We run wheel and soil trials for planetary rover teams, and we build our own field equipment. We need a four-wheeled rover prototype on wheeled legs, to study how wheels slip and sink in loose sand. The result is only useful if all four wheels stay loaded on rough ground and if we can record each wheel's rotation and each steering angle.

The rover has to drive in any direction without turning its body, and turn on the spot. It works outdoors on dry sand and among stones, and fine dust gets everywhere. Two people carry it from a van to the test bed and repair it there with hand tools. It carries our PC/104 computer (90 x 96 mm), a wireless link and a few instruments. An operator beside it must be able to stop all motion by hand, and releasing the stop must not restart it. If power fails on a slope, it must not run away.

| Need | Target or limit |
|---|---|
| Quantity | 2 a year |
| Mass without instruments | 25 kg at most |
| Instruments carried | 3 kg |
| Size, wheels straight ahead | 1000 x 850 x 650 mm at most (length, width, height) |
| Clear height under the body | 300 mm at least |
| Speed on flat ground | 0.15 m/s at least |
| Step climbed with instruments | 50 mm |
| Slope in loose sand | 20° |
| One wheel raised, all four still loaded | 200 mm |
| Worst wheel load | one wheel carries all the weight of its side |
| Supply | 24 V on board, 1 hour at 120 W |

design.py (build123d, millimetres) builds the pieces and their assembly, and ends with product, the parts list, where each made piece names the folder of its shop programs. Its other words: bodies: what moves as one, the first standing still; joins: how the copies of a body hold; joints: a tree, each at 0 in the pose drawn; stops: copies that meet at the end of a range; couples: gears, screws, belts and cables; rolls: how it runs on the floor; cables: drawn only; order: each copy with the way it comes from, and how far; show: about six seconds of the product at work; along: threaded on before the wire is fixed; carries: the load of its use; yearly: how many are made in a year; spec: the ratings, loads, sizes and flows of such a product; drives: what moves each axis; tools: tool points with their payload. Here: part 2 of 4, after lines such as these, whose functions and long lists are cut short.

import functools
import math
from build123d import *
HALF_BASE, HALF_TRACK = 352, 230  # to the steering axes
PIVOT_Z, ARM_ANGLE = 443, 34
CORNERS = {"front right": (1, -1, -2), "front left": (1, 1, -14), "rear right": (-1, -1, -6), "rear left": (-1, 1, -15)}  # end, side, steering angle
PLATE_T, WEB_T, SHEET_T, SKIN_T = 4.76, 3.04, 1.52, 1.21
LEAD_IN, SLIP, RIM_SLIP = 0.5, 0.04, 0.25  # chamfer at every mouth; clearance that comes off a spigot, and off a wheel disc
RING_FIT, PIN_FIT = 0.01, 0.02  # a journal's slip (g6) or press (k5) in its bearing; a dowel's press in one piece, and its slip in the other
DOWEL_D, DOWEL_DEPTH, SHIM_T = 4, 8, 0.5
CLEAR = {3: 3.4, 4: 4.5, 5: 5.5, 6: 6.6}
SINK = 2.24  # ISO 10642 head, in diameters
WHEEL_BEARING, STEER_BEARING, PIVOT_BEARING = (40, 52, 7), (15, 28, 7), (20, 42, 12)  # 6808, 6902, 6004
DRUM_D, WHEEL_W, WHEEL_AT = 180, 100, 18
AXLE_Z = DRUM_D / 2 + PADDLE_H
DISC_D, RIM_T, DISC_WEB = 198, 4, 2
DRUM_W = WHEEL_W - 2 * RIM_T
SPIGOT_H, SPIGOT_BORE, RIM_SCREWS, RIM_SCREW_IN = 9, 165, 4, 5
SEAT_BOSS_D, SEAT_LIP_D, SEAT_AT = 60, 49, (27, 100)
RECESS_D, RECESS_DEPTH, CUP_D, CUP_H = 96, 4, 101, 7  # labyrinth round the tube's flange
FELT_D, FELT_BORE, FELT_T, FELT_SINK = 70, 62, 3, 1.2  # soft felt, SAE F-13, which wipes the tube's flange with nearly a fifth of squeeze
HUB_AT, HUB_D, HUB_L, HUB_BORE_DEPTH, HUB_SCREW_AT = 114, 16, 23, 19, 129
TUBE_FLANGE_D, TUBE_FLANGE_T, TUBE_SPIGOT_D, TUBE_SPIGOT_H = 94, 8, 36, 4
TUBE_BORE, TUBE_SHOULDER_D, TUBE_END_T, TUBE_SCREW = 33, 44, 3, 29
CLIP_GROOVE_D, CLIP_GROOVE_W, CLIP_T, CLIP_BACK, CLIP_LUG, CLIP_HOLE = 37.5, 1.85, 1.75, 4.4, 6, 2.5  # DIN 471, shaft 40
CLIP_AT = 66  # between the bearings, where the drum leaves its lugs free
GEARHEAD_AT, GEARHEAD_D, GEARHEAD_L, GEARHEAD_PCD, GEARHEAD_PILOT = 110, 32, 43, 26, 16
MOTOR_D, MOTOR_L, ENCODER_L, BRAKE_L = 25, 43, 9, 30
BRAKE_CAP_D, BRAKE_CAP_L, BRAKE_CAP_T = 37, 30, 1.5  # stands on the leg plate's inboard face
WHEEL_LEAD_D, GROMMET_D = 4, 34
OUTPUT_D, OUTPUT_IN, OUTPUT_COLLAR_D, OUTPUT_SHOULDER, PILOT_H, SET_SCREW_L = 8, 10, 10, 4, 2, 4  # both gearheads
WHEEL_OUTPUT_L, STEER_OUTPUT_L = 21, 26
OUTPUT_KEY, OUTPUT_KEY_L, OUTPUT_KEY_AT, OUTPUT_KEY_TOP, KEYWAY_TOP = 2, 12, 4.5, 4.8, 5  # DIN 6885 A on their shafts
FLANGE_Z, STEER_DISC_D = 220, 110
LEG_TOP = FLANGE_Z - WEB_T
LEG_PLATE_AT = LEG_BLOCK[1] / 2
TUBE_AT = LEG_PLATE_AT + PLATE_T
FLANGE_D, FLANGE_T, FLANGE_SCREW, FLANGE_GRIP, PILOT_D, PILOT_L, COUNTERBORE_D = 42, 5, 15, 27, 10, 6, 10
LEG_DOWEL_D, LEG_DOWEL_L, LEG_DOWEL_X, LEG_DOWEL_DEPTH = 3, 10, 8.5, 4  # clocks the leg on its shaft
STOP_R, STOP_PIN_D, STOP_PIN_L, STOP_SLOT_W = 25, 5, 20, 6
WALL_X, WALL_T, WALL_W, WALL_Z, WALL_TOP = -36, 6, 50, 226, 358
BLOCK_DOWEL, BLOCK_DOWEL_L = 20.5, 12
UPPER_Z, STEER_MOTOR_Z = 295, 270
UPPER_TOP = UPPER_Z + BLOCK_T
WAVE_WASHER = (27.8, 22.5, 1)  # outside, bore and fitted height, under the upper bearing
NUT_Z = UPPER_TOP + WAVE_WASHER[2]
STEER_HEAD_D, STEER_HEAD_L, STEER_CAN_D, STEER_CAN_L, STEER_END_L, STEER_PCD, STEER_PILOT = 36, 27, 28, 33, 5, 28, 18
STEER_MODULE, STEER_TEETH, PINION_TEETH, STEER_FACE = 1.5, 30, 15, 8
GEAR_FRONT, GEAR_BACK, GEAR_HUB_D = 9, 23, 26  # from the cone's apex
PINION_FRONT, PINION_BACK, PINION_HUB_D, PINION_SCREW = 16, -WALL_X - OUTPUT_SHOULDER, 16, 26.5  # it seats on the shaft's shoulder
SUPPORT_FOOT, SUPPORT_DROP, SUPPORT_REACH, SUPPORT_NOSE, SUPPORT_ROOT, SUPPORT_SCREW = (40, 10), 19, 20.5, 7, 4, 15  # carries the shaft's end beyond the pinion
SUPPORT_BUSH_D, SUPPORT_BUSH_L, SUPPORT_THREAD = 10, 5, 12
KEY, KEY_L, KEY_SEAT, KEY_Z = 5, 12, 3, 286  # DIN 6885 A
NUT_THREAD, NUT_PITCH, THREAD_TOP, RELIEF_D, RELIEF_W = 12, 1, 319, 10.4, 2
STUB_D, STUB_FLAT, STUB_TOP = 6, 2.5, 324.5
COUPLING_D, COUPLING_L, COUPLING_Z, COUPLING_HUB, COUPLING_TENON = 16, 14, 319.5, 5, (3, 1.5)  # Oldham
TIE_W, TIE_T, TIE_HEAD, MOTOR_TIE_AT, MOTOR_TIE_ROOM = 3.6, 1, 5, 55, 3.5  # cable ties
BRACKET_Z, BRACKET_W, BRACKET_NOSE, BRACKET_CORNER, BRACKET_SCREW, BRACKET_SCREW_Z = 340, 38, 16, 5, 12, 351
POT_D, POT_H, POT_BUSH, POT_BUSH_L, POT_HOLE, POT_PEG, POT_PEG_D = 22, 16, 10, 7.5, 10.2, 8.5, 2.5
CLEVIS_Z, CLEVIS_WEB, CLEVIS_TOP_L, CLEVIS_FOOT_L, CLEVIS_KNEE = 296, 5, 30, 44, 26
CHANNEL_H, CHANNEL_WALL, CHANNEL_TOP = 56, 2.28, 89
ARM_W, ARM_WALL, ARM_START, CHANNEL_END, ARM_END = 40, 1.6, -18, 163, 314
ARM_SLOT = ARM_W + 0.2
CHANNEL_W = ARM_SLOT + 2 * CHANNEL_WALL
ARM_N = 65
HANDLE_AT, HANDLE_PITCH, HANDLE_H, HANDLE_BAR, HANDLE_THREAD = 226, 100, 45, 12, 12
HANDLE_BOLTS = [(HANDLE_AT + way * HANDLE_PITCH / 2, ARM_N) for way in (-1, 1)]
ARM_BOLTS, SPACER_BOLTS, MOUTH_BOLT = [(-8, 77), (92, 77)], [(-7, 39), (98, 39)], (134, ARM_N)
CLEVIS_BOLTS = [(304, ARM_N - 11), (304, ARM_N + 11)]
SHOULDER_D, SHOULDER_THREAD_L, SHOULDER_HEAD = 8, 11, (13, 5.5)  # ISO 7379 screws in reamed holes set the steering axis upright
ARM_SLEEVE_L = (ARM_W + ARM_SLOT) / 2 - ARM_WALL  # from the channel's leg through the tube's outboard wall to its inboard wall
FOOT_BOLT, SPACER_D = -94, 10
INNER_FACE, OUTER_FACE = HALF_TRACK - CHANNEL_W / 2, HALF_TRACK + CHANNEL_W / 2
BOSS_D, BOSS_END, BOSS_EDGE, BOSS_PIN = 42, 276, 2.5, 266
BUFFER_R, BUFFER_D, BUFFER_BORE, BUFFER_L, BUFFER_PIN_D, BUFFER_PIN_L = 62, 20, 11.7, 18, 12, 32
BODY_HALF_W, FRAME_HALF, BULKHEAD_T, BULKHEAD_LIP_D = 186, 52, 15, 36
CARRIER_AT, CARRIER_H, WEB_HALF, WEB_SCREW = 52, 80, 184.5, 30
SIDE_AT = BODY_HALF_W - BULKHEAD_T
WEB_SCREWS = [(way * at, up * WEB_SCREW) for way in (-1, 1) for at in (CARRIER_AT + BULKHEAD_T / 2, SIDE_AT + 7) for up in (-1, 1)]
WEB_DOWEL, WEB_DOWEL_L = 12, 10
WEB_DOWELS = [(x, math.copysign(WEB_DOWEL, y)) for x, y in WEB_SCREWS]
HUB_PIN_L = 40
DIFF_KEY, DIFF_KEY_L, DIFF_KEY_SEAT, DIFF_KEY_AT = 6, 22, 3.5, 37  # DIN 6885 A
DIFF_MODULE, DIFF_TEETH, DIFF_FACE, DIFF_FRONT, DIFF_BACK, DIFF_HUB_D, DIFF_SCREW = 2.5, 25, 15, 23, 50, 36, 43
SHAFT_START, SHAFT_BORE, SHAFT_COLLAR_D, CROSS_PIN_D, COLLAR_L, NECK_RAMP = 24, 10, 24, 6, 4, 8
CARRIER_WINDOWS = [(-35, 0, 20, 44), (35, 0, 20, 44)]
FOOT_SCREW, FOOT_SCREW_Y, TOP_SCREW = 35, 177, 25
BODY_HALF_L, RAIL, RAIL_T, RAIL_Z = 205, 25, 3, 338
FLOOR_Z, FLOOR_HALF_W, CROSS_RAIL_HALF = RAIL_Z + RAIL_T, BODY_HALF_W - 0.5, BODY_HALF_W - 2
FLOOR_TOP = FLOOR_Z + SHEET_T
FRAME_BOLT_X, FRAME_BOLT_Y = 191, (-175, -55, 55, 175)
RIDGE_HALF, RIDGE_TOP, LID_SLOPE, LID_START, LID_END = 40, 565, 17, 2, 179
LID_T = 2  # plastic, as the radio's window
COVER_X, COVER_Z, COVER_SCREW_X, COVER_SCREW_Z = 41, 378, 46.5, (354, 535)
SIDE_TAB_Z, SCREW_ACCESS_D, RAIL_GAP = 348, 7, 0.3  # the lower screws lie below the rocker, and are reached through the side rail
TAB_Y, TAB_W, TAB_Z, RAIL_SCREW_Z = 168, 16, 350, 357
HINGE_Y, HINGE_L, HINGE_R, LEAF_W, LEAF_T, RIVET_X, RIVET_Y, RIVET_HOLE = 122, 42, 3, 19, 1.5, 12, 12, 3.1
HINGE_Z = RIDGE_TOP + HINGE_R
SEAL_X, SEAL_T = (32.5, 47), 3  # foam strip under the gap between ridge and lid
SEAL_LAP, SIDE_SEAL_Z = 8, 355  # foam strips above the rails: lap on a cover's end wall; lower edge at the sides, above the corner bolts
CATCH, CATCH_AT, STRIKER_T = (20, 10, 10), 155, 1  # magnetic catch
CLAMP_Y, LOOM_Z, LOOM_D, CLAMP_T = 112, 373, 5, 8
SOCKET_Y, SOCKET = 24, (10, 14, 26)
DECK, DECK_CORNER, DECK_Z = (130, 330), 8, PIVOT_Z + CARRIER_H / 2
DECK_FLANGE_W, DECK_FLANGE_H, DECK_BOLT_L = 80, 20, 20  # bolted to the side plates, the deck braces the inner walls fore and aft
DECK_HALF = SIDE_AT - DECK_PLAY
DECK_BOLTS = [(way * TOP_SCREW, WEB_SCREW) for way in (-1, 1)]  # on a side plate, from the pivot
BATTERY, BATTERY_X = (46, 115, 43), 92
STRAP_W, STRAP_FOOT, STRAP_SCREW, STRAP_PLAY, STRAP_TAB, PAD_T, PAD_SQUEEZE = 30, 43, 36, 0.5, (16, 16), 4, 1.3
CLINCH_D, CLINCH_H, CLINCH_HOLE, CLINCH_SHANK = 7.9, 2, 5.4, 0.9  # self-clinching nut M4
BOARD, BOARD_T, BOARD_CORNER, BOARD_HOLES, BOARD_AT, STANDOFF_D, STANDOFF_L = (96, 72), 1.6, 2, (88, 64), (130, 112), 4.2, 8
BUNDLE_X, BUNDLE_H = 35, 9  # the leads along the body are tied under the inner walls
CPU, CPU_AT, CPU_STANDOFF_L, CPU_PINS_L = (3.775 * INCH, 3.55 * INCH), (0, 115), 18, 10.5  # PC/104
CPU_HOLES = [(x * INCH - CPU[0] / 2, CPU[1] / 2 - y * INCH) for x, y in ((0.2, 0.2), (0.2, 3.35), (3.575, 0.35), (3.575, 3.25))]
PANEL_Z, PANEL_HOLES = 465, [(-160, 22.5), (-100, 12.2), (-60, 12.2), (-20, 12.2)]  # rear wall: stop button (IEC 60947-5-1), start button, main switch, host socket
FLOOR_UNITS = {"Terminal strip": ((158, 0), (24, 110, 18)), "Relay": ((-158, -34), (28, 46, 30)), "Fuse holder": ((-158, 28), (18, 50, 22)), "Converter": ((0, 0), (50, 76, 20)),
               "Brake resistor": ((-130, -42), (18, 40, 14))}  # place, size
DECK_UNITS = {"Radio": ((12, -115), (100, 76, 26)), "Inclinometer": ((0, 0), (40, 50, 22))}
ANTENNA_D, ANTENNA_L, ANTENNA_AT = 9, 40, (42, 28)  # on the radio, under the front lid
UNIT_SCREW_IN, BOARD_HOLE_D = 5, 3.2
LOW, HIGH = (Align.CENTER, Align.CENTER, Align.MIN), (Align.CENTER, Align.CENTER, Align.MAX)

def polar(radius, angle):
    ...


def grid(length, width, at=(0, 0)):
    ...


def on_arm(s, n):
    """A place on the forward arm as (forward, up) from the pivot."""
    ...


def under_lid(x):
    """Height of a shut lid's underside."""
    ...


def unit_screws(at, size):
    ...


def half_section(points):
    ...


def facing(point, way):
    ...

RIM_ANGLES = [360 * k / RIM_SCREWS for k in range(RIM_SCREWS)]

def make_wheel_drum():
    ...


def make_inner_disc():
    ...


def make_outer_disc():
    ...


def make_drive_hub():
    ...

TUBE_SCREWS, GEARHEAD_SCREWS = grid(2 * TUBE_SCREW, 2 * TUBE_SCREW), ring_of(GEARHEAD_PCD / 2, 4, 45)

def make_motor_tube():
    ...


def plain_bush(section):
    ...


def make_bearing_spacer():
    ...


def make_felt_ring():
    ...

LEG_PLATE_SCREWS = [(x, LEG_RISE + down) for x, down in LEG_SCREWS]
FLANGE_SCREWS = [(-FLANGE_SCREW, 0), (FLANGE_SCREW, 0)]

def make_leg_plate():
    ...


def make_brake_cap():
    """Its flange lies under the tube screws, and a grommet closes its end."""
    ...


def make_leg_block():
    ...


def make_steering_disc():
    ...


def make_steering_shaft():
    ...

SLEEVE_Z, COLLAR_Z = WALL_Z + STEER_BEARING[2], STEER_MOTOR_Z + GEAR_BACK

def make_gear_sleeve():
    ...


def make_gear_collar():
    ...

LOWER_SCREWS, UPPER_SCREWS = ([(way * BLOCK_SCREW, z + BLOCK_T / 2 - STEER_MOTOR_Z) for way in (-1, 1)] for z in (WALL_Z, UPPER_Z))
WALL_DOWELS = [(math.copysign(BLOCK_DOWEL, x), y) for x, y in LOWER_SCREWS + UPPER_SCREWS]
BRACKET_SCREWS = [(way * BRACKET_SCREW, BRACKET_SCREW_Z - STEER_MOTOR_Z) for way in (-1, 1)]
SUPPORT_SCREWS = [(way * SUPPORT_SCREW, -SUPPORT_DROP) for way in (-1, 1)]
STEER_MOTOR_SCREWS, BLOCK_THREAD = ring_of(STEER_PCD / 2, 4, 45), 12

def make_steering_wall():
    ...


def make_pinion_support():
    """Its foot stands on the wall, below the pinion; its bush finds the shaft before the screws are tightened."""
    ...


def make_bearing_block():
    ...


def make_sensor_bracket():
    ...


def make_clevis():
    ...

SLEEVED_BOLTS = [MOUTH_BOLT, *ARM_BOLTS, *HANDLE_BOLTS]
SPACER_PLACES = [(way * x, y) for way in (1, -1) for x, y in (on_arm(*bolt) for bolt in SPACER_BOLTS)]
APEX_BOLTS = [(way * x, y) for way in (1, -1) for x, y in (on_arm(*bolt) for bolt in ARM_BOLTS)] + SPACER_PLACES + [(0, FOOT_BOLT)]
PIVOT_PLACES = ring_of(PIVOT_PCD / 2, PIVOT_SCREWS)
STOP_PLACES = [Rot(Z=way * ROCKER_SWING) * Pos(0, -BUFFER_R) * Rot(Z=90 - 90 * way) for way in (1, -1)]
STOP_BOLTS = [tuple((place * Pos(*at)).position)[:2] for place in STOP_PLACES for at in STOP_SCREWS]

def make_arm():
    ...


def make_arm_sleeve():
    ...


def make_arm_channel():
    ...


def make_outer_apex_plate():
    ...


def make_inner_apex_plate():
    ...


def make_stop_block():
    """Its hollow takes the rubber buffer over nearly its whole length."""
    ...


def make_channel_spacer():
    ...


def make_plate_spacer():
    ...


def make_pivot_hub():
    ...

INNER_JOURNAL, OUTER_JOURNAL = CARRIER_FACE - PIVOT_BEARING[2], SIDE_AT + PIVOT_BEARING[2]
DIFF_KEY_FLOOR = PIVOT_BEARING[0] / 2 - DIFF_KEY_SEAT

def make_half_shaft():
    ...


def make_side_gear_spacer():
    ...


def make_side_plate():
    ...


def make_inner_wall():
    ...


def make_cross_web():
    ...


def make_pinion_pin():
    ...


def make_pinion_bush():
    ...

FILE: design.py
# ---- Body. Each rail lies along x, with the heel of its angle on the axis.
SIDE_RAIL_Y = BODY_HALF_W + RAIL_GAP + RAIL_T
SIDE_RAIL_HOLES = [((way * x, SIDE_RAIL_Y - y, 0), CLEAR[d]) for x, y, d in ((FRAME_BOLT_X, FRAME_BOLT_Y[-1], 4), (FOOT_SCREW, FOOT_SCREW_Y, 5)) for way in (-1, 1)]
SIDE_RAIL_ACCESS = [((way * COVER_SCREW_X, 0, COVER_SCREW_Z[0] - RAIL_Z), SCREW_ACCESS_D) for way in (-1, 1)]
CROSS_RAIL_HOLES = [((y, BODY_HALF_L - FRAME_BOLT_X, 0), CLEAR[4]) for y in FRAME_BOLT_Y]
CROSS_RAIL_CLAMPS = [(y, 0, RAIL_SCREW_Z - FLOOR_TOP) for y in (-CLAMP_Y, CLAMP_Y)]
CROSS_RAIL_THREADS = [(y, 0, RAIL_SCREW_Z - FLOOR_TOP) for y in (-TAB_Y, SOCKET_Y, TAB_Y)]


def angle_rail(half_length, foot_holes, leg_holes):
    with BuildPart() as rail:
        with BuildSketch(Plane.YZ):
            Polygon((0, 0), (RAIL, 0), (RAIL, RAIL_T), (RAIL_T, RAIL_T), (RAIL_T, RAIL), (0, RAIL), align=None)
        extrude(amount=half_length, both=True)
        for holes, way in ((foot_holes, (0, 0, -1)), (leg_holes, (0, -1, 0))):
            for at, d in holes:
                with Locations(facing(at, way)):
                    Hole(d / 2, RAIL_T)
    return rail.part


def make_side_rail():
    return angle_rail(BODY_HALF_L, SIDE_RAIL_HOLES, SIDE_RAIL_ACCESS)


def make_cross_rail():
    return angle_rail(CROSS_RAIL_HALF, CROSS_RAIL_HOLES, [(at, CLEAR[3]) for at in CROSS_RAIL_CLAMPS] + [(at, 3) for at in CROSS_RAIL_THREADS])


def flat_panel(size, thick, holes, corner=2):
    """A rectangle of sheet; holes: (diameter, places)."""
    with BuildPart() as panel:
        with BuildSketch():
            RectangleRounded(*size, corner)
            for d, places in holes:
                with Locations(places):
                    Circle(d / 2, mode=Mode.SUBTRACT)
        extrude(amount=thick)
    return panel.part


CORNER_BOLTS, RAIL_BOLTS = (grid(2 * FRAME_BOLT_X, 2 * y) for y in (FRAME_BOLT_Y[-1], FRAME_BOLT_Y[-2]))
FRAME_BOLTS = CORNER_BOLTS + RAIL_BOLTS
STRAP_BOLTS = [(way * BATTERY_X + side * STRAP_SCREW, 0) for way in (1, -1) for side in (-1, 1)]
BOARD_PLACES = [(end * BOARD_AT[0], side * BOARD_AT[1]) for end, side, _ in CORNERS.values()]
BOARD_POSTS = [at for place in BOARD_PLACES for at in grid(*BOARD_HOLES, place)]
CPU_POSTS = [(CPU_AT[0] + x, CPU_AT[1] + y) for x, y in CPU_HOLES]
FOOT_SCREWS, DECK_SCREWS, RIDGE_SCREWS = grid(2 * FOOT_SCREW, 2 * FOOT_SCREW_Y), grid(2 * TOP_SCREW, 2 * CARRIER_AT + BULKHEAD_T), grid(2 * TOP_SCREW, 2 * SIDE_AT + BULKHEAD_T)
FLOOR_UNIT_SCREWS, DECK_UNIT_SCREWS = ([at for unit in units.values() for at in unit_screws(*unit)] for units in (FLOOR_UNITS, DECK_UNITS))
RIVET_ROW = [side * HINGE_Y + way * RIVET_Y for side in (-1, 1) for way in (-1, 1)]
RIDGE_RIVETS = [(way * (COVER_X - RIVET_X), y) for way in (1, -1) for y in RIVET_ROW]


def make_floor():
    return flat_panel((2 * BODY_HALF_L, 2 * FLOOR_HALF_W), SHEET_T, [(CLEAR[4], FRAME_BOLTS + STRAP_BOLTS), (CLEAR[5], FOOT_SCREWS), (STANDOFF_D, BOARD_POSTS), (CLEAR[3], FLOOR_UNIT_SCREWS)])


DECK_HOLES = [(CLEAR[4], DECK_SCREWS), (STANDOFF_D, CPU_POSTS), (CLEAR[3], DECK_UNIT_SCREWS)]


def make_deck():
    """A flange at each end is bent down against the side plate."""
    start, inside, foot = DECK[1] / 2, DECK_HALF - SHEET_T, SHEET_T - DECK_FLANGE_H
    with BuildPart() as deck:
        add(flat_panel(DECK, SHEET_T, DECK_HOLES, DECK_CORNER))
        with BuildSketch(Plane.YZ) as section:
            Polygon((start, 0), (inside, 0), (inside, foot), (DECK_HALF, foot), (DECK_HALF, SHEET_T), (start, SHEET_T), align=None)
            for corner, radius in (((inside, 0), SHEET_T), ((DECK_HALF, SHEET_T), 2 * SHEET_T)):
                fillet(section.vertices().sort_by_distance(corner)[0], radius)
            mirror(about=Plane.YZ)
        extrude(amount=DECK_FLANGE_W / 2, both=True)
        with Locations([facing((x, side * DECK_HALF, PIVOT_Z + rise - DECK_Z), (0, side, 0)) for side in (-1, 1) for x, rise in DECK_BOLTS]):
            Hole(CLINCH_HOLE / 2, SHEET_T)
    return deck.part


def make_ridge_plate():
    return flat_panel((2 * RIDGE_HALF, 2 * BODY_HALF_W), WEB_T, [(CLEAR[4], RIDGE_SCREWS), (RIVET_HOLE, RIDGE_RIVETS)])


LID_MIDDLE, LID_SCREWS = (LID_START + LID_END) / 2, [(RIVET_X, y) for y in RIVET_ROW]
CATCHES = [(CATCH_AT, way * (BODY_HALF_W - SKIN_T - CATCH[1] / 2)) for way in (-1, 1)]


def make_lid():
    return flat_panel((LID_END - LID_START, 2 * BODY_HALF_W), LID_T, [(CLEAR[3], [(x - LID_MIDDLE, y) for x, y in LID_SCREWS])])


def make_lid_seal():
    return flat_panel((SEAL_X[1] - SEAL_X[0], 2 * SIDE_AT), SEAL_T, [], 1)


GAP_SEAL_H = COVER_Z + SEAL_LAP - FLOOR_TOP - RAIL
GAP_SEAL_Z = COVER_Z + SEAL_LAP - GAP_SEAL_H / 2
SIDE_SEAL = (BODY_HALF_L - RAIL_T - COVER_X - TAB_W, COVER_Z - SIDE_SEAL_Z)
SIDE_SEALS = [(way * (COVER_X + TAB_W + SIDE_SEAL[0] / 2), SIDE_SEAL_Z + SIDE_SEAL[1] / 2 - PIVOT_Z) for way in (-1, 1)]


def gap_seal(more_holes=()):
    """It closes the gap between a cross rail and its cover. From each hole, a slit runs to the lower edge."""
    looms = [(way * CLAMP_Y, LOOM_Z - GAP_SEAL_Z) for way in (-1, 1)]
    return flat_panel((2 * CROSS_RAIL_HALF - 1, GAP_SEAL_H), SEAL_T, [(LOOM_D, looms), *more_holes], 1)


def make_front_gap_seal():
    """With two more holes, for the charging leads."""
    return gap_seal([(2, [(SOCKET_Y + way * 3.5, LOOM_Z - GAP_SEAL_Z) for way in (-1, 1)])])


def make_rear_gap_seal():
    return gap_seal()


def make_side_gap_seal():
    return flat_panel(SIDE_SEAL, SEAL_T, [], 1)


COVER_FRONT = BODY_HALF_L + SKIN_T
COVER_BEND, COVER_LOW, COVER_HIGH = COVER_FRONT - 2 * SKIN_T, under_lid(COVER_FRONT), under_lid(COVER_X) - LEAD_IN


def cover(panel_holes=()):
    """Three walls bent from one sheet, with tabs that reach down to the cross rail and the side plates; its origin is on the floor under the body's middle."""
    with BuildPart() as walls:
        with BuildSketch(Plane.XY.offset(SIDE_TAB_Z)):
            RectangleRounded(2 * COVER_FRONT, 2 * BODY_HALF_W, 2 * SKIN_T)
            RectangleRounded(2 * BODY_HALF_L, 2 * (BODY_HALF_W - SKIN_T), SKIN_T, mode=Mode.SUBTRACT)
        extrude(amount=COVER_HIGH - SIDE_TAB_Z)
        with BuildSketch(Plane.XZ):
            Polygon((COVER_X, SIDE_TAB_Z), (COVER_X + TAB_W, SIDE_TAB_Z), (COVER_X + TAB_W, COVER_Z), (COVER_FRONT + 1, COVER_Z), (COVER_FRONT + 1, COVER_LOW), (COVER_BEND, COVER_LOW),
                    (COVER_X, COVER_HIGH), align=None)
            with Locations([(COVER_SCREW_X, z) for z in COVER_SCREW_Z]):
                Circle(CLEAR[3] / 2, mode=Mode.SUBTRACT)
        extrude(amount=BODY_HALF_W + 1, both=True, mode=Mode.INTERSECT)
        with BuildSketch(Plane.YZ.offset(BODY_HALF_L)):
            with Locations((-TAB_Y, TAB_Z), (TAB_Y, TAB_Z)):
                Rectangle(TAB_W, COVER_Z - TAB_Z, align=LOW[1:])
        extrude(amount=SKIN_T)
        for y, z, d in [(way * TAB_Y, RAIL_SCREW_Z, CLEAR[3]) for way in (-1, 1)] + [(y, PANEL_Z, d) for y, d in panel_holes]:
            with Locations(facing((COVER_FRONT, y, z), (1, 0, 0))):
                Hole(d / 2, SKIN_T)
    return walls.part


def make_front_cover():
    return cover()


def make_rear_cover():
    return cover(PANEL_HOLES)


STRAP_HALF, STRAP_REACH, STRAP_H = BATTERY[0] / 2 + STRAP_PLAY, BATTERY[1] / 2 + STRAP_PLAY, BATTERY[2] + PAD_T - PAD_SQUEEZE  # inside


def make_battery_strap():
    out, top = STRAP_HALF + SHEET_T, STRAP_H + SHEET_T
    with BuildPart() as strap:
        with BuildSketch(Plane.XZ) as section:
            Polygon((0, STRAP_H), (STRAP_HALF, STRAP_H), (STRAP_HALF, 0), (STRAP_FOOT, 0), (STRAP_FOOT, SHEET_T), (out, SHEET_T), (out, top), (0, top), align=None)
            for corner, radius in (((STRAP_HALF, STRAP_H), SHEET_T), ((out, SHEET_T), SHEET_T), ((STRAP_HALF, 0), 2 * SHEET_T), ((out, top), 2 * SHEET_T)):
                fillet(section.vertices().sort_by_distance(corner)[0], radius)
            mirror(about=Plane.YZ)
        extrude(amount=STRAP_W / 2, both=True)
        with BuildSketch(Plane.YZ) as section:
            Polygon((0, STRAP_H), (STRAP_REACH, STRAP_H), (STRAP_REACH, top - STRAP_TAB[1]), (STRAP_REACH + SHEET_T, top - STRAP_TAB[1]), (STRAP_REACH + SHEET_T, top), (0, top), align=None)
            for corner, radius in (((STRAP_REACH, STRAP_H), SHEET_T), ((STRAP_REACH + SHEET_T, top), 2 * SHEET_T)):
                fillet(section.vertices().sort_by_distance(corner)[0], radius)
            mirror(about=Plane.YZ)
        extrude(amount=STRAP_TAB[0] / 2, both=True)
        with Locations((-STRAP_SCREW, 0), (STRAP_SCREW, 0)):
            Hole(CLINCH_HOLE / 2)
    return strap.part


def make_battery_pad():
    return flat_panel((BATTERY[0] - 4, STRAP_W), PAD_T, [])


def make_drive_board():
    return flat_panel(BOARD, BOARD_T, [(BOARD_HOLE_D, grid(*BOARD_HOLES))], BOARD_CORNER)


# ---- Bought parts
@functools.cache
def screw(kind, d, length):
    """ISO 4762 cap, ISO 7380 button, ISO 10642 countersunk or ISO 4026 set screw, with its hexagon socket."""
    r, tip = d / 2, 0.12 * d
    if kind == "cap":
        wide, top, key = {3: 5.5, 4: 7, 5: 8.5, 6: 10}[d] / 2, d, {3: 2.5, 4: 3, 5: 4, 6: 5}[d]
        head = [(r, 0), (wide, 0), (wide, top, 0.1 * d)]
    elif kind == "button":
        wide, top, key = {3: 5.7, 4: 7.6, 5: 9.5, 6: 10.5}[d] / 2, 0.55 * d, {3: 2, 4: 2.5, 5: 3, 6: 4}[d]
        head = [(r, 0), (wide, 0), (wide, 0.15 * top), (0.9 * wide, 0.4 * top), (0.7 * wide, 0.75 * top), (0.4 * wide, top)]
    elif kind == "sunk":
        top, key, head = 0, {3: 2, 5: 3}[d], [(r, r - SINK * r), (SINK * r, 0)]
    else:
        top, key, head = 0, r, [(r, 0)]
    with BuildPart() as part:
        revolve(half_section([(0, -length), (r, -length, tip), *head, (0, top)]), Axis.Z)
        with BuildSketch(Plane.XY.offset(top)):
            RegularPolygon(key / 2, 6, major_radius=False)
        extrude(amount=-(0.55 if kind == "cap" else 0.4) * d, mode=Mode.SUBTRACT)
    return part.part


def make_shoulder_screw():
    """ISO 7379, with its M6 thread beyond the shoulder."""
    r, end = SHOULDER_D / 2 - 0.01, -WALL_W - SHOULDER_THREAD_L
    with BuildPart() as part:
        revolve(half_section([(0, end), (6 / 2, end, 0.7), (6 / 2, -WALL_W), (r, -WALL_W, 0.2), (r, 0), (SHOULDER_HEAD[0] / 2, 0), (SHOULDER_HEAD[0] / 2, SHOULDER_HEAD[1], LEAD_IN), (0, SHOULDER_HEAD[1])]), Axis.Z)
        with BuildSketch(Plane.XY.offset(SHOULDER_HEAD[1])):
            RegularPolygon(4 / 2, 6, major_radius=False)
        extrude(amount=-3.3, mode=Mode.SUBTRACT)
    return part.part


@functools.cache
def nut(d, flats, height, insert=0):
    with BuildPart() as part:
        with BuildSketch():
            RegularPolygon(flats / 2, 6, major_radius=False)
        extrude(amount=height)
        if insert:
            Cylinder(0.45 * flats, height + insert, align=LOW)
        Hole(d / 2)
    return part.part


def make_handle():
    """A bow handle, whose feet stand on z = 0."""
    with BuildPart() as handle:
        with BuildSketch(Plane.XZ):
            RectangleRounded(HANDLE_PITCH + HANDLE_BAR, 2 * HANDLE_H, HANDLE_BAR)
            RectangleRounded(HANDLE_PITCH - HANDLE_BAR, 2 * (HANDLE_H - HANDLE_BAR), HANDLE_BAR / 3, mode=Mode.SUBTRACT)
            Rectangle(2 * HANDLE_PITCH, HANDLE_H, align=LOW[1:], mode=Mode.INTERSECT)
        extrude(amount=HANDLE_BAR / 2, both=True)
        with Locations([facing((way * HANDLE_PITCH / 2, 0, 0), (0, 0, -1)) for way in (-1, 1)]):
            Hole(5 / 2, HANDLE_THREAD)
    return handle.part


def make_deck_bolt():
    """ISO 4017 M4: a spanner reaches its head in the gap behind the rocker."""
    with BuildPart() as bolt:
        with BuildSketch():
            RegularPolygon(7 / 2, 6, major_radius=False)
        extrude(amount=2.8)
        revolve(half_section([(0, -DECK_BOLT_L), (4 / 2, -DECK_BOLT_L, LEAD_IN), (4 / 2, 0), (0, 0)]), Axis.Z)
    return bolt.part


@functools.cache
def dowel(d, length):
    return plain_bush([(0, 0), (d / 2, 0, d / 10), (d / 2, length, d / 10), (0, length)])


@functools.cache
def sleeve(outside, bore, length):
    return plain_bush([(bore / 2, 0), (outside / 2, 0), (outside / 2, length), (bore / 2, length)])


@functools.cache
def rivet(d, grip):
    with BuildPart() as part:
        Cylinder(d / 2, grip, align=HIGH)
        with BuildSketch(Plane.XZ):
            with BuildLine():
                for z, way in ((0, 1), (-grip, -1)):
                    ThreePointArc((0.875 * d, z), (0.53 * d, z + way * 0.44 * d), (0, z + way * 0.6 * d))
                Polyline((0.875 * d, 0), (d / 2, 0), (d / 2, -grip), (0.875 * d, -grip))
                Line((0, 0.6 * d), (0, -grip - 0.6 * d))
            make_face()
        revolve(axis=Axis.Z)
    return part.part


@functools.cache
def inner_ring(bore, outside, width):
    race = (bore + 0.32 * (outside - bore)) / 2
    return plain_bush([(bore / 2, 0, 0.3), (race, 0), (race, width), (bore / 2, width, 0.3)])


@functools.cache
def outer_ring(bore, outside, width):
    """With the balls and both seals, which lie 0.3 below its faces."""
    race, lip = (bore + 0.32 * (outside - bore)) / 2 + 0.05, (bore + 0.68 * (outside - bore)) / 2
    return plain_bush([(race, 0.3), (lip, 0.3), (lip, 0), (outside / 2, 0, 0.3), (outside / 2, width, 0.3), (lip, width), (lip, width - 0.3), (race, width - 0.3)])


def make_clinch_nut():
    return plain_bush([(4 / 2, -CLINCH_SHANK), (CLINCH_HOLE / 2, -CLINCH_SHANK), (CLINCH_HOLE / 2, 0), (CLINCH_D / 2, 0), (CLINCH_D / 2, CLINCH_H), (4 / 2, CLINCH_H)])


def make_circlip():
    groove_r, shift = CLIP_GROOVE_D / 2, 1
    lugs = [polar(groove_r + CLIP_LUG / 2, 90 + way * 12) for way in (-1, 1)]
    with BuildPart() as clip:
        with BuildSketch():
            with Locations((0, -shift)):
                Circle(groove_r + CLIP_BACK - shift)
            with Locations(lugs):
                Circle(CLIP_LUG / 2)
                Circle(CLIP_HOLE / 2, mode=Mode.SUBTRACT)
            Circle(groove_r, mode=Mode.SUBTRACT)
            Rectangle(4, CLIP_GROOVE_D, align=LOW[1:], mode=Mode.SUBTRACT)
        extrude(amount=CLIP_T)
    return clip.part


def make_spring_pin():
    return plain_bush([(CROSS_PIN_D / 4, 0), ((CROSS_PIN_D + PIN_FIT) / 2, 0, LEAD_IN), ((CROSS_PIN_D + PIN_FIT) / 2, HUB_PIN_L, LEAD_IN), (CROSS_PIN_D / 4, HUB_PIN_L)])


def parallel_key(size, length):
    with BuildPart() as key:
        with BuildSketch(Plane.YZ):
            SlotOverall(length, size, 90)
        extrude(amount=size)
    return key.part


def coupling_hub(tenon_angle):
    """Its set screw is toward +x."""
    with BuildPart() as hub:
        with Locations((0, 0, COUPLING_HUB)):
            Box(COUPLING_D - 1, *COUPLING_TENON, rotation=(0, 0, tenon_angle), align=LOW)
        Cylinder(COUPLING_D / 2, COUPLING_HUB, align=LOW)
        Hole(STUB_D / 2)
        with Locations(facing((COUPLING_D / 2, 0, COUPLING_HUB / 2), (1, 0, 0))):
            Hole(3 / 2, COUPLING_D / 2)
    return hub.part


def make_coupling_disc():
    height = COUPLING_L - 2 * COUPLING_HUB
    with BuildPart() as disc:
        Cylinder(COUPLING_D / 2, height, align=LOW)
        Box(COUPLING_D + 1, *COUPLING_TENON, align=LOW, mode=Mode.SUBTRACT)
        with Locations((0, 0, height)):
            Box(COUPLING_D + 1, *COUPLING_TENON, rotation=(0, 0, 90), align=HIGH, mode=Mode.SUBTRACT)
    return disc.part


def cable_tie(inside, head):
    """A band round the outline that it holds."""
    with BuildPart() as tie:
        with BuildSketch():
            add(offset(inside, TIE_T, mode=Mode.PRIVATE))
            with Locations(head):
                Rectangle(TIE_HEAD, TIE_HEAD)
            add(inside, mode=Mode.SUBTRACT)
        extrude(amount=TIE_W / 2, both=True)
    return tie.part


def make_motor_tie():
    """Round the steering motor, with room for two leads toward +x."""
    with BuildSketch() as inside:
        Circle(STEER_CAN_D / 2)
        RectangleRounded(STEER_CAN_D / 2 + MOTOR_TIE_ROOM, 2 * MOTOR_TIE_ROOM, 1.5, align=(Align.MIN, Align.CENTER))
    return cable_tie(inside.sketch, (0, (STEER_CAN_D + TIE_HEAD) / 2 - LEAD_IN))


def make_bundle_tie():
    """Round the bar below an inner wall's window; its origin is on the wall's lower edge."""
    bar = (CARRIER_H - CARRIER_WINDOWS[0][3]) / 2
    with BuildSketch() as inside:
        with Locations((0, -BUNDLE_H)):
            Rectangle(BULKHEAD_T, BUNDLE_H + bar, align=LOW[1:])
        fillet(inside.vertices().group_by(Axis.Y)[0], 2)
    return cable_tie(inside.sketch, (0, -BUNDLE_H - TIE_HEAD / 2))


@functools.cache
def bevel_gear(module, teeth, mate, face, front, back, hub_d, bore):
    """A stock straight bevel gear, 20 degrees. The cone's apex is the origin, and a tooth points along x."""
    cone, pressure = math.atan2(teeth, mate), math.radians(20)
    sin, cos = math.sin(cone), math.cos(cone)
    reach, pitch_r = module * teeth / 2 / sin, module * teeth / 2 / cos
    toe, base_r, root, backlash = 1 - face / reach, pitch_r * math.cos(pressure), -1.25 * module, 0.04 * module

    def on_cone(height, share=1):
        return share * (reach * sin + height * cos), share * (reach * cos - height * sin)

    def flank(height):
        """The side of a tooth gap, on the back cone."""
        r = pitch_r + height
        roll = math.acos(min(base_r / r, 1))
        angle = (math.pi * module / 2 + backlash) / 2 / pitch_r + math.tan(roll) - roll - math.tan(pressure) + pressure
        return r * math.cos(angle) - pitch_r, r * math.sin(angle)

    heel, rim = on_cone(-1.8 * module), on_cone(root - 0.2 * module, toe)
    with BuildPart() as gap:
        for share in (0.9 * toe, 1.05):
            with BuildSketch(Plane((share * reach * sin, 0, share * reach * cos), (cos, 0, -sin), (sin, 0, cos))):
                upper = [(share * u, share * v) for u, v in map(flank, (root, max(base_r - pitch_r, -module), 0.1 * module, 1.15 * module))]
                lower = [(u, -v) for u, v in upper]
                with BuildLine():
                    Polyline(upper[1], upper[0], lower[0], lower[1])
                    ThreePointArc(lower[1:])
                    Line(lower[3], upper[3])
                    ThreePointArc(upper[:0:-1])
                make_face()
        loft(ruled=True)
    with BuildPart() as gear:
        revolve(half_section([(bore / 2, front, 0.3), (rim[0] - 0.3 * module, front), rim, on_cone(module, toe), on_cone(module), heel, (min(hub_d / 2, heel[0] - 0.3), heel[1]), (hub_d / 2, back, LEAD_IN), (bore / 2, back, LEAD_IN)]), Axis.Z)
        with PolarLocations(0, teeth, 180 / teeth):
            add(gap.part, mode=Mode.SUBTRACT)
    return gear.part


def make_steering_gear():
    with BuildPart() as gear:
        add(bevel_gear(STEER_MODULE, STEER_TEETH, PINION_TEETH, STEER_FACE, GEAR_FRONT, GEAR_BACK, GEAR_HUB_D, STEER_BEARING[0]))
        Box(STEER_BEARING[0] / 2 + KEY - KEY_SEAT + 0.3, KEY, GEAR_BACK, align=(Align.MIN, Align.CENTER, Align.MIN), mode=Mode.SUBTRACT)
    return gear.part


def make_steering_pinion():
    with BuildPart() as pinion:
        add(bevel_gear(STEER_MODULE, PINION_TEETH, STEER_TEETH, STEER_FACE, PINION_FRONT, PINION_BACK, PINION_HUB_D, OUTPUT_D))
        Box(KEYWAY_TOP, OUTPUT_KEY, PINION_BACK, align=(Align.MAX, Align.CENTER, Align.MIN), mode=Mode.SUBTRACT)
        with Locations(facing((0, PINION_HUB_D / 2, PINION_SCREW), (0, 1, 0))):
            Hole(3 / 2, PINION_HUB_D / 2)
    return pinion.part


def make_differential_pinion():
    return bevel_gear(DIFF_MODULE, DIFF_TEETH, DIFF_TEETH, DIFF_FACE, DIFF_FRONT, DIFF_BACK, DIFF_HUB_D, PIVOT_BEARING[0])


def make_side_gear():
    with BuildPart() as gear:
        add(make_differential_pinion())
        Box(DIFF_KEY, DIFF_KEY_FLOOR + DIFF_KEY + 0.3, DIFF_BACK, align=(Align.CENTER, Align.MIN, Align.MIN), mode=Mode.SUBTRACT)
        with Locations(facing((0, DIFF_HUB_D / 2, DIFF_SCREW), (0, 1, 0))):
            Hole(5 / 2, DIFF_HUB_D / 2)
    return gear.part


UNIT_THREAD = 7.5


def gearhead(d, length, pilot, screws):
    """Its face is on z = 0, and its shaft points up."""
    with BuildPart() as head:
        Cylinder(d / 2, length, align=HIGH)
        chamfer(head.edges().filter_by(GeomType.CIRCLE), LEAD_IN)
        Cylinder((pilot - SLIP) / 2, PILOT_H, align=LOW)
        Hole(OUTPUT_COLLAR_D / 2 + 0.04, OUTPUT_IN)
        with Locations(screws):
            Hole(3 / 2, UNIT_THREAD)
    return head.part


def output_shaft(length):
    """With its key toward +x."""
    with BuildPart() as shaft:
        revolve(half_section([(0, -OUTPUT_IN), (OUTPUT_COLLAR_D / 2, -OUTPUT_IN), (OUTPUT_COLLAR_D / 2, OUTPUT_SHOULDER), (OUTPUT_D / 2 - 0.01, OUTPUT_SHOULDER),
                              (OUTPUT_D / 2 - 0.01, length, LEAD_IN), (0, length)]), Axis.Z)
        with BuildSketch(Plane.YZ):
            with Locations((0, OUTPUT_KEY_AT + OUTPUT_KEY_L / 2)):
                SlotOverall(OUTPUT_KEY_L, OUTPUT_KEY, 90)
        extrude(amount=OUTPUT_KEY_TOP)
    return shaft.part


@functools.cache
def can(d, length):
    return plain_bush([(0, -length), (d / 2, -length, 0.6), (d / 2, 0), (0, 0)])


POT_SHAFT_IN, POT_SHAFT_L = 10, BRACKET_Z + SHEET_T - (COUPLING_Z + COUPLING_L - COUPLING_HUB)


def make_potentiometer():
    with BuildPart() as pot:
        Cylinder(POT_D / 2, POT_H, align=LOW)
        fillet(pot.edges().sort_by(Axis.Z)[-1], 2)
        Cylinder(POT_BUSH / 2, POT_BUSH_L, align=HIGH)
        with Locations((POT_PEG, 0)):
            Cylinder(POT_PEG_D / 2, SKIN_T, align=HIGH)
        Hole(STUB_D / 2 + 0.02, POT_SHAFT_IN)
    return pot.part


def make_potentiometer_shaft():
    with BuildPart() as shaft:
        revolve(half_section([(0, -POT_SHAFT_L), (STUB_D / 2 - 0.01, -POT_SHAFT_L, 0.3), (STUB_D / 2 - 0.01, POT_SHAFT_IN), (0, POT_SHAFT_IN)]), Axis.Z)
        with Locations((STUB_FLAT, 0, -POT_BUSH_L)):
            Box(STUB_D, STUB_D, POT_SHAFT_L, align=(Align.MIN, Align.CENTER, Align.MAX), mode=Mode.SUBTRACT)
    return shaft.part


def hinge_leaf(way):
    """The leaf toward -x has the outer knuckles and the pin; the leaf toward +x has the middle knuckle."""
    third = HINGE_L / 3
    with BuildPart() as leaf:
        with Locations((way * (HINGE_R + LEAF_W) / 2, 0, -HINGE_R)):
            Box(LEAF_W - HINGE_R, HINGE_L, LEAF_T, align=LOW)
        for y, length in [(0, third - 0.2)] if way > 0 else [(-third, third), (third, third)]:
            with Locations((way * HINGE_R / 2, y, -HINGE_R)):
                Box(HINGE_R, length, LEAF_T, align=LOW)
            with Locations((0, y, 0)):
                Cylinder(HINGE_R, length, rotation=(90, 0, 0))
        Cylinder(LEAF_T + 0.03 * (way > 0), HINGE_L, rotation=(90, 0, 0), mode=Mode.SUBTRACT if way > 0 else Mode.ADD)
        with Locations([(way * RIVET_X, side * RIVET_Y) for side in (-1, 1)]):
            Hole(RIVET_HOLE / 2)
    return leaf.part


def make_battery():
    with BuildPart() as pack:
        with BuildSketch():
            RectangleRounded(*BATTERY[:2], 11)
        extrude(amount=BATTERY[2])
    return pack.part


def boxed_unit(size, ways=0):
    """A cased unit with two M3 threads in its base; ways: terminal screws along its top."""
    with BuildPart() as unit:
        with BuildSketch():
            RectangleRounded(*size[:2], 2)
        extrude(amount=size[2])
        with Locations(unit_screws((0, 0), size)):
            Hole(3 / 2, UNIT_THREAD)
        if ways:
            with Locations((0, 0, size[2])):
                with GridLocations(size[0] / 2, (size[1] - 2 * UNIT_SCREW_IN) / ways, 2, ways):
                    Hole(2.5, 3)
    return unit.part


def make_radio():
    size = DECK_UNITS["Radio"][1]
    with BuildPart() as radio:
        add(boxed_unit(size))
        with Locations((*ANTENNA_AT, size[2])):
            Cylinder(ANTENNA_D / 2, ANTENNA_L, align=LOW)
        fillet(radio.edges().sort_by(Axis.Z)[-1], ANTENNA_D / 3)
    return radio.part


def make_computer():
    with BuildPart() as computer:
        add(flat_panel(CPU, BOARD_T, [(BOARD_HOLE_D, CPU_HOLES)]))
        for at, size in (((-6, 4), (32, 32, 14)), ((26, 4), (14, 36, 4)), ((0, -37), (60, 9, 9))):  # heat sink, memory, ports
            with Locations((*at, BOARD_T)):
                Box(*size, align=LOW)
        for x, length in ((-36.5, 81), (-41.5, 51)):  # the bus's two stack-through headers, with their pins as a block
            with Locations((x, 0, -CPU_PINS_L)):
                Box(5, length, CPU_PINS_L + BOARD_T + 11, align=LOW)
    return computer.part


def panel_part(thread, thread_l, outside):
    """A part for a round panel hole: its threaded barrel points to -z, and outside is its half section above the panel."""
    return plain_bush([(0, -thread_l), (thread / 2, -thread_l, LEAD_IN), (thread / 2, 0), *outside])


STOP_L, START_L, SWITCH_L, PORT_L = 42, 20, 26, 18


def make_stop_button():
    return panel_part(22, STOP_L, [(14.5, 0), (14.5, 7), (9, 7), (9, 14), (19, 14), (19, 21), (14, 26), (0, 28)])


def make_start_button():
    return panel_part(12, START_L, [(8, 0), (8, 3, 1), (4.5, 3), (4.5, 5, 1), (0, 5)])


def make_main_switch():
    return panel_part(12, SWITCH_L, [(8, 0), (8, 3), (5, 3), (5, 8), (2, 8), (3, 22, 1), (0, 22)])


def make_host_socket():
    return panel_part(12, PORT_L, [(9, 0), (9, 3), (7, 3), (7, 9), (4.5, 9), (4.5, 2), (0, 2)])


def make_cable_clamp():
    """Its screw is the origin, and the loom passes along x."""
    rise = LOOM_Z - RAIL_SCREW_Z
    with BuildPart() as clamp:
        with BuildSketch(Plane.YZ):
            with Locations((0, rise / 2)):
                SlotCenterToCenter(rise, 2 * LOOM_D, 90)
            with Locations((0, rise)):
                Circle(LOOM_D / 2, mode=Mode.SUBTRACT)
            Circle(3 / 2, mode=Mode.SUBTRACT)
        extrude(amount=CLAMP_T)
    return clamp.part


def catch_block(height):
    with BuildPart() as block:
        Box(*CATCH[:2], height, align=HIGH)
    return block.part


def make_charge_socket():
    with BuildPart() as socket:
        with Locations((0, 0, -6)):
            Box(*SOCKET, align=(Align.MIN, Align.CENTER, Align.MIN))
        with Locations([facing((SOCKET[0], side * 3.5, 13), (1, 0, 0)) for side in (-1, 1)]):
            Hole(2, 6)
        with Locations(facing((SOCKET[0], 0, 0), (1, 0, 0))):
            CounterBoreHole(CLEAR[3] / 2, 3, 3)
    return socket.part


# ---- Frames that place the pieces
UPRIGHT, FLIP = Rot(X=90), Rot(X=180)


def turn(way):
    return Rot(Z=90 - 90 * way)


def up(z):
    return Pos(0, 0, z)


UNITS = [Pos(end * HALF_BASE, side * HALF_TRACK) * turn(end) for end, side, _ in CORNERS.values()]
STEERED = [unit * Rot(Z=angle) for unit, (_, _, angle) in zip(UNITS, CORNERS.values())]
LEGS = [steered * turn(-end * side) for steered, (end, side, _) in zip(STEERED, CORNERS.values())]
AXLES = [leg * up(AXLE_Z) * UPRIGHT for leg in LEGS]  # z outward, y up
WALLS = [unit * Pos(WALL_X, 0, STEER_MOTOR_Z) * Rot(Z=90) * UPRIGHT for unit in UNITS]  # z toward the steering axis, y up
MOTOR_TURNS = [Rot(Z=270 - 180 / PINION_TEETH - angle * STEER_TEETH / PINION_TEETH) for _, _, angle in CORNERS.values()]
PINIONS = [unit * up(STEER_MOTOR_Z) * Rot(Y=-90) * Rot(Z=90) * spin for unit, spin in zip(UNITS, MOTOR_TURNS)]
ARMS = [Pos(0, side * HALF_TRACK, PIVOT_Z) * turn(end) * Rot(Y=ARM_ANGLE) for end, side, _ in CORNERS.values()]
ARM_TUBES = [arm * up(ARM_N) * Rot(X=90 + 90 * end * side) for arm, (end, side, _) in zip(ARMS, CORNERS.values())]  # the row of holes looks outboard
SIDES = [up(PIVOT_Z) * turn(way) * UPRIGHT for way in (1, -1)]  # right, left; z outward, y up
ENDS = [up(PIVOT_Z) * Rot(Z=90) * turn(way) * UPRIGHT for way in (1, -1)]  # front, rear; z outward, y up
HALVES = [turn(1), turn(-1)]
HINGES = [half * Pos(COVER_X, 0, HINGE_Z) for half in HALVES]
LIDS = [hinge * Rot(Y=LID_SLOPE) for hinge in HINGES]
LID_INSIDES = [lid * up(-HINGE_R - LID_T) for lid in LIDS]
MOTOR_TIES = [wall * up(-MOTOR_TIE_AT) * turn(-end * side) for wall, (end, side, _) in zip(WALLS, CORNERS.values())]  # x inboard
BUNDLE_Y, BUNDLE_Z = CARRIER_AT + BULKHEAD_T / 2, PIVOT_Z - CARRIER_H / 2
PANEL = [HALVES[1] * facing((COVER_FRONT, y, PANEL_Z), (1, 0, 0)) for y, _ in PANEL_HOLES]
BOARD_Z, CPU_Z = FLOOR_Z + STANDOFF_L, DECK_Z + CPU_STANDOFF_L
BOARDS = [Pos(*at, BOARD_Z) * turn(end) for at, (end, _, _) in zip(BOARD_PLACES, CORNERS.values())]


def across(bolts, out):
    """Places on each arm's outboard side (or inboard, if out is negative), facing away from the arm."""
    return [Pos(end * x, side * (HALF_TRACK + out), PIVOT_Z + z) * Rot(X=-90 * side * math.copysign(1, out)) for end, side, _ in CORNERS.values() for x, z in (on_arm(*bolt) for bolt in bolts)]


def radial(z):
    return [facing((*polar(DRUM_D / 2, a), z), (*polar(1, a), 0)) for a in RIM_ANGLES]


def each(frames, shape, *places):
    """Copies of a shape: in every frame, one at each place."""
    return [frame * place * shape for frame in frames for place in places or [Location()]]


def at_z(points, z, down=False):
    return [Pos(x, y, z) * (FLIP if down else Location()) for x, y in points]


if __name__ == "__main__":
    BODY = [Location()]
    LOCK_NUT, M4_NUT, M6_WASHER = nut(5, 8, 4.7, 1.5), nut(4, 7, 3.2, 1.8), sleeve(12, 6.4, 1.6)
    DRUM_AT = WHEEL_AT + RIM_T
    assembly = Compound(children=[
        *each(AXLES, make_wheel_drum(), up(DRUM_AT)),  # Wheel drum
        *each(AXLES, make_inner_disc(), up(WHEEL_AT)),  # Inner disc
        *each(AXLES, make_outer_disc(), up(SEAT_AT[1])),  # Outer disc
        *each(AXLES, screw("sunk", 3, 8), *radial(DRUM_AT + RIM_SCREW_IN), *radial(DRUM_AT + DRUM_W - RIM_SCREW_IN)),  # Rim screw

        *each(AXLES, make_drive_hub(), up(HUB_AT)),  # Drive hub
        *each(AXLES, screw("set", 4, SET_SCREW_L), facing((OUTPUT_D / 2 + SET_SCREW_L, 0, HUB_SCREW_AT), (1, 0, 0))),  # Hub set screw
        *each(AXLES, make_felt_ring(), up(WHEEL_AT + RECESS_DEPTH + FELT_SINK - FELT_T)),  # Felt ring
        *each(AXLES, inner_ring(*WHEEL_BEARING), *map(up, SEAT_AT)),  # Wheel bearing inner ring
        *each(AXLES, outer_ring(*WHEEL_BEARING), *map(up, SEAT_AT)),  # Wheel bearing outer ring
        *each(AXLES, make_bearing_spacer(), up(SEAT_AT[0] + WHEEL_BEARING[2]), up(CLIP_AT + CLIP_T)),  # Bearing spacer
        *each(AXLES, make_circlip(), up(CLIP_AT)),  # Circlip
        *each(AXLES, make_motor_tube(), up(TUBE_AT)),  # Motor tube
        *each(AXLES, gearhead(GEARHEAD_D, GEARHEAD_L, GEARHEAD_PILOT, GEARHEAD_SCREWS), up(GEARHEAD_AT)),  # Wheel gearhead
        *each(AXLES, can(MOTOR_D, MOTOR_L), up(GEARHEAD_AT - GEARHEAD_L)),  # Wheel motor
        *each(AXLES, can(MOTOR_D - 1, ENCODER_L), up(GEARHEAD_AT - GEARHEAD_L - MOTOR_L)),  # Wheel encoder
        *each(AXLES, can(MOTOR_D, BRAKE_L), up(GEARHEAD_AT - GEARHEAD_L - MOTOR_L - ENCODER_L)),  # Wheel brake
        *each(AXLES, output_shaft(WHEEL_OUTPUT_L), up(GEARHEAD_AT)),  # Wheel output shaft
        *each(AXLES, screw("sunk", 3, 8), *at_z(GEARHEAD_SCREWS, GEARHEAD_AT + TUBE_END_T)),  # Gearhead screw
        *each(AXLES, sleeve(GROMMET_D, WHEEL_LEAD_D, TUBE_SPIGOT_H), up(LEG_PLATE_AT - BRAKE_CAP_L)),  # Cable grommet
        *each(AXLES, make_brake_cap(), up(LEG_PLATE_AT) * FLIP),  # Brake cap
        *each(AXLES, make_leg_plate(), up(LEG_PLATE_AT)),  # Leg plate
        *each(AXLES, screw("button", 5, 12), *at_z(TUBE_SCREWS, LEG_PLATE_AT - BRAKE_CAP_T, True)),  # Tube screw
        *each(AXLES, screw("sunk", 5, 12), *at_z(LEG_PLATE_SCREWS, TUBE_AT)),  # Leg plate screw
        *each(LEGS, make_leg_block(), up(LEG_TOP)),  # Leg block
        *each(LEGS, dowel(LEG_DOWEL_D, LEG_DOWEL_L), Pos(LEG_DOWEL_X, 0, LEG_TOP - LEG_DOWEL_DEPTH)),  # Leg dowel
        *each(LEGS, screw("cap", 5, 35), *at_z(FLANGE_SCREWS, LEG_TOP - FLANGE_GRIP, True)),  # Leg screw
        *each(STEERED, make_steering_disc(), up(LEG_TOP)),  # Steering disc
        *each(STEERED, make_steering_shaft(), up(FLANGE_Z)),  # Steering shaft
        *each(STEERED, inner_ring(*STEER_BEARING), up(WALL_Z), up(NUT_Z - STEER_BEARING[2])),  # Steering bearing inner ring
        *each(UNITS, outer_ring(*STEER_BEARING), up(WALL_Z), up(NUT_Z - STEER_BEARING[2])),  # Steering bearing outer ring
        *each(UNITS, sleeve(*WAVE_WASHER), up(UPPER_TOP - STEER_BEARING[2])),  # Wave washer
        *each(STEERED, make_gear_sleeve(), up(SLEEVE_Z)),  # Gear sleeve
        *each(STEERED, parallel_key(KEY, KEY_L), Pos(STEER_BEARING[0] / 2 - KEY_SEAT, 0, KEY_Z)),  # Gear key
        *each(STEERED, make_steering_gear(), up(STEER_MOTOR_Z)),  # Steering gear
        *each(STEERED, make_gear_collar(), up(COLLAR_Z)),  # Gear collar
        *each(STEERED, nut(NUT_THREAD, 18, 6), up(NUT_Z)),  # Shaft nut
        *each(STEERED, coupling_hub(0), up(COUPLING_Z)),  # Coupling lower hub
        *each(STEERED, make_coupling_disc(), up(COUPLING_Z + COUPLING_HUB)),  # Coupling disc
        *each(STEERED, coupling_hub(90), up(COUPLING_Z + COUPLING_L) * FLIP),  # Coupling upper hub
        *each(STEERED, screw("set", 3, 5), *[facing((STUB_FLAT + 5, 0, COUPLING_Z + z), (1, 0, 0)) for z in (COUPLING_HUB / 2, COUPLING_L - COUPLING_HUB / 2)]),  # Coupling set screw
        *each(STEERED, make_potentiometer_shaft(), up(BRACKET_Z + SHEET_T)),  # Potentiometer shaft
        *each(UNITS, make_potentiometer(), up(BRACKET_Z + SHEET_T)),  # Potentiometer
        *each(UNITS, nut(POT_BUSH, 16, 5), up(BRACKET_Z) * FLIP),  # Potentiometer nut
        *each(UNITS, make_sensor_bracket(), up(BRACKET_Z)),  # Sensor bracket
        *each(UNITS, make_bearing_block(), up(WALL_Z) * FLIP, up(UPPER_TOP)),  # Bearing block
        *each(UNITS, dowel(STOP_PIN_D, STOP_PIN_L), Pos(-STOP_R, 0, LEG_TOP + LEAD_IN)),  # Steering stop pin
        *each(WALLS, make_steering_wall()),  # Steering wall
        *each(WALLS, dowel(DOWEL_D, BLOCK_DOWEL_L), *at_z(WALL_DOWELS, 0)),  # Block dowel
        *each(WALLS, screw("cap", 5, 16), *at_z(LOWER_SCREWS, 0, True)),  # Block screw
        *each(WALLS, screw("cap", 5, 20), *at_z(UPPER_SCREWS, -CLEVIS_WEB, True)),  # Clevis screw
        *each(WALLS, screw("cap", 4, 20), *at_z(BRACKET_SCREWS, -CLEVIS_WEB, True)),  # Bracket screw
        *each(WALLS, M4_NUT, *at_z(BRACKET_SCREWS, WALL_T + SHEET_T)),  # Bracket nut
        *each(WALLS, gearhead(STEER_HEAD_D, STEER_HEAD_L, STEER_PILOT, STEER_MOTOR_SCREWS)),  # Steering gearhead
        *each(WALLS, can(STEER_CAN_D, STEER_CAN_L), up(-STEER_HEAD_L)),  # Steering motor
        *each(WALLS, can(STEER_CAN_D - 1, STEER_END_L), up(-STEER_HEAD_L - STEER_CAN_L)),  # Steering brush cap
        *each(WALLS, screw("cap", 3, 12), *at_z(STEER_MOTOR_SCREWS, WALL_T)),  # Steering motor screw
        *each(MOTOR_TIES, make_motor_tie()),  # Motor tie
        *each(PINIONS, output_shaft(STEER_OUTPUT_L), up(-WALL_X) * Rot(Y=180)),  # Steering output shaft
        *each(PINIONS, make_steering_pinion()),  # Steering pinion
        *each(PINIONS, screw("set", 3, SET_SCREW_L), facing((0, OUTPUT_D / 2 + SET_SCREW_L, PINION_SCREW), (0, 1, 0))),  # Pinion set screw
        *each(WALLS, make_pinion_support(), up(WALL_T)),  # Pinion support
        *each(WALLS, sleeve(SUPPORT_BUSH_D, OUTPUT_D + 0.03, SUPPORT_BUSH_L), up(WALL_T + SUPPORT_REACH - SUPPORT_BUSH_L)),  # Support bush
        *each(WALLS, screw("cap", 4, 16), *at_z(SUPPORT_SCREWS, 0, True)),  # Support screw
        *each(UNITS, make_clevis(), Pos(WALL_X, 0, CLEVIS_Z)),  # Clevis
        *each(across(CLEVIS_BOLTS, WALL_W / 2), sleeve(14, SHOULDER_D + 0.1, SHIM_T)),  # Clevis shim
        *each(across(CLEVIS_BOLTS, WALL_W / 2 + SHIM_T), make_shoulder_screw()),  # Clevis bolt
        *each(across(CLEVIS_BOLTS, -WALL_W / 2), M6_WASHER),  # Clevis washer
        *each(across(CLEVIS_BOLTS, -WALL_W / 2 - 1.6), nut(6, 10, 5.2, 1.8)),  # Clevis nut
        *each(ARM_TUBES, make_arm()),  # Arm
        *each(across(SLEEVED_BOLTS, ARM_SLOT / 2), make_arm_sleeve(), up(-ARM_SLEEVE_L)),  # Arm sleeve
        *each(ARM_TUBES, make_handle(), Pos(HANDLE_AT, -ARM_SLOT / 2) * UPRIGHT),  # Handle
        *each(across(HANDLE_BOLTS, -ARM_W / 2), screw("cap", 5, 50)),  # Handle screw
        *each(ARMS, make_arm_channel(), up(CHANNEL_TOP)),  # Arm channel
        *each(across([MOUTH_BOLT], CHANNEL_W / 2), screw("cap", 5, 55)),  # Channel bolt
        *each(across([MOUTH_BOLT], -CHANNEL_W / 2), LOCK_NUT),  # Channel nut
        *each(SIDES, make_outer_apex_plate(), up(OUTER_FACE)),  # Outer apex plate
        *each(SIDES, make_inner_apex_plate(), up(INNER_FACE - WEB_T)),  # Inner apex plate
        *each(SIDES, make_stop_block(), *[up(INNER_FACE - WEB_T) * place for place in STOP_PLACES]),  # Stop block
        *each(SIDES, screw("cap", 6, 16), *at_z(STOP_BOLTS, INNER_FACE)),  # Stop block screw
        *each(SIDES, make_channel_spacer(), *at_z(SPACER_PLACES, INNER_FACE + CHANNEL_WALL)),  # Channel spacer
        *each(SIDES, make_plate_spacer(), Pos(0, FOOT_BOLT, INNER_FACE)),  # Plate spacer
        *each(SIDES, screw("cap", 5, 60), *at_z(APEX_BOLTS, OUTER_FACE + WEB_T)),  # Apex bolt
        *each(SIDES, LOCK_NUT, *at_z(APEX_BOLTS, INNER_FACE - WEB_T, True)),  # Apex nut
        *each(SIDES, make_pivot_hub(), up(INNER_FACE)),  # Pivot hub
        *each(SIDES, screw("cap", 5, 12), *at_z(PIVOT_PLACES, INNER_FACE - WEB_T, True)),  # Pivot screw
        *each(SIDES, make_spring_pin(), facing((0, -HUB_PIN_L / 2, BOSS_PIN), (0, 1, 0))),  # Hub pin
        *each(SIDES, make_half_shaft()),  # Half shaft
        *each(SIDES, inner_ring(*PIVOT_BEARING), up(INNER_JOURNAL), up(SIDE_AT)),  # Pivot bearing inner ring
        *each(SIDES, outer_ring(*PIVOT_BEARING), up(INNER_JOURNAL), up(SIDE_AT)),  # Pivot bearing outer ring
        *each(SIDES, make_side_gear()),  # Side gear
        *each(SIDES, parallel_key(DIFF_KEY, DIFF_KEY_L), Pos(0, DIFF_KEY_FLOOR, DIFF_KEY_AT) * Rot(Z=90)),  # Side gear key
        *each(SIDES, screw("set", 5, 6), facing((0, DIFF_KEY_FLOOR + DIFF_KEY + 6, DIFF_SCREW), (0, 1, 0))),  # Side gear set screw
        *each(SIDES, sleeve(28, PIVOT_BEARING[0] + 0.1, SHIM_T), up(DIFF_BACK)),  # Side gear shim
        *each(SIDES, make_side_gear_spacer(), up(DIFF_BACK + SHIM_T)),  # Side gear spacer
        *each(SIDES, make_inner_wall(), up(CARRIER_AT)),  # Inner wall
        *each(SIDES, make_side_plate(), up(SIDE_AT)),  # Side plate
        *each(SIDES, dowel(BUFFER_PIN_D, BUFFER_PIN_L), Pos(0, -BUFFER_R, BODY_HALF_W + BUFFER_L - BUFFER_PIN_L)),  # Buffer pin
        *each(SIDES, sleeve(BUFFER_D, BUFFER_BORE, BUFFER_L), Pos(0, -BUFFER_R, BODY_HALF_W)),  # Rocker buffer
        *each(ENDS, make_differential_pinion()),  # Differential pinion
        *each(ENDS, make_pinion_bush(), up(DIFF_BACK)),  # Pinion bush
        ENDS[0] * make_pinion_pin(),  # Pinion pin-1
        *each(ENDS, M6_WASHER, up(FRAME_HALF + WEB_T)),  # Pinion pin washer
        *each(ENDS, screw("button", 6, 10), up(FRAME_HALF + WEB_T + 1.6)),  # Pinion pin screw
        *each(ENDS, make_cross_web(), up(FRAME_HALF)),  # Cross web
        *each(ENDS, screw("button", 5, 12), *at_z(WEB_SCREWS, FRAME_HALF + WEB_T)),  # Web screw
        *each(ENDS, dowel(DOWEL_D, WEB_DOWEL_L), *at_z(WEB_DOWELS, FRAME_HALF + WEB_T, True)),  # Web dowel
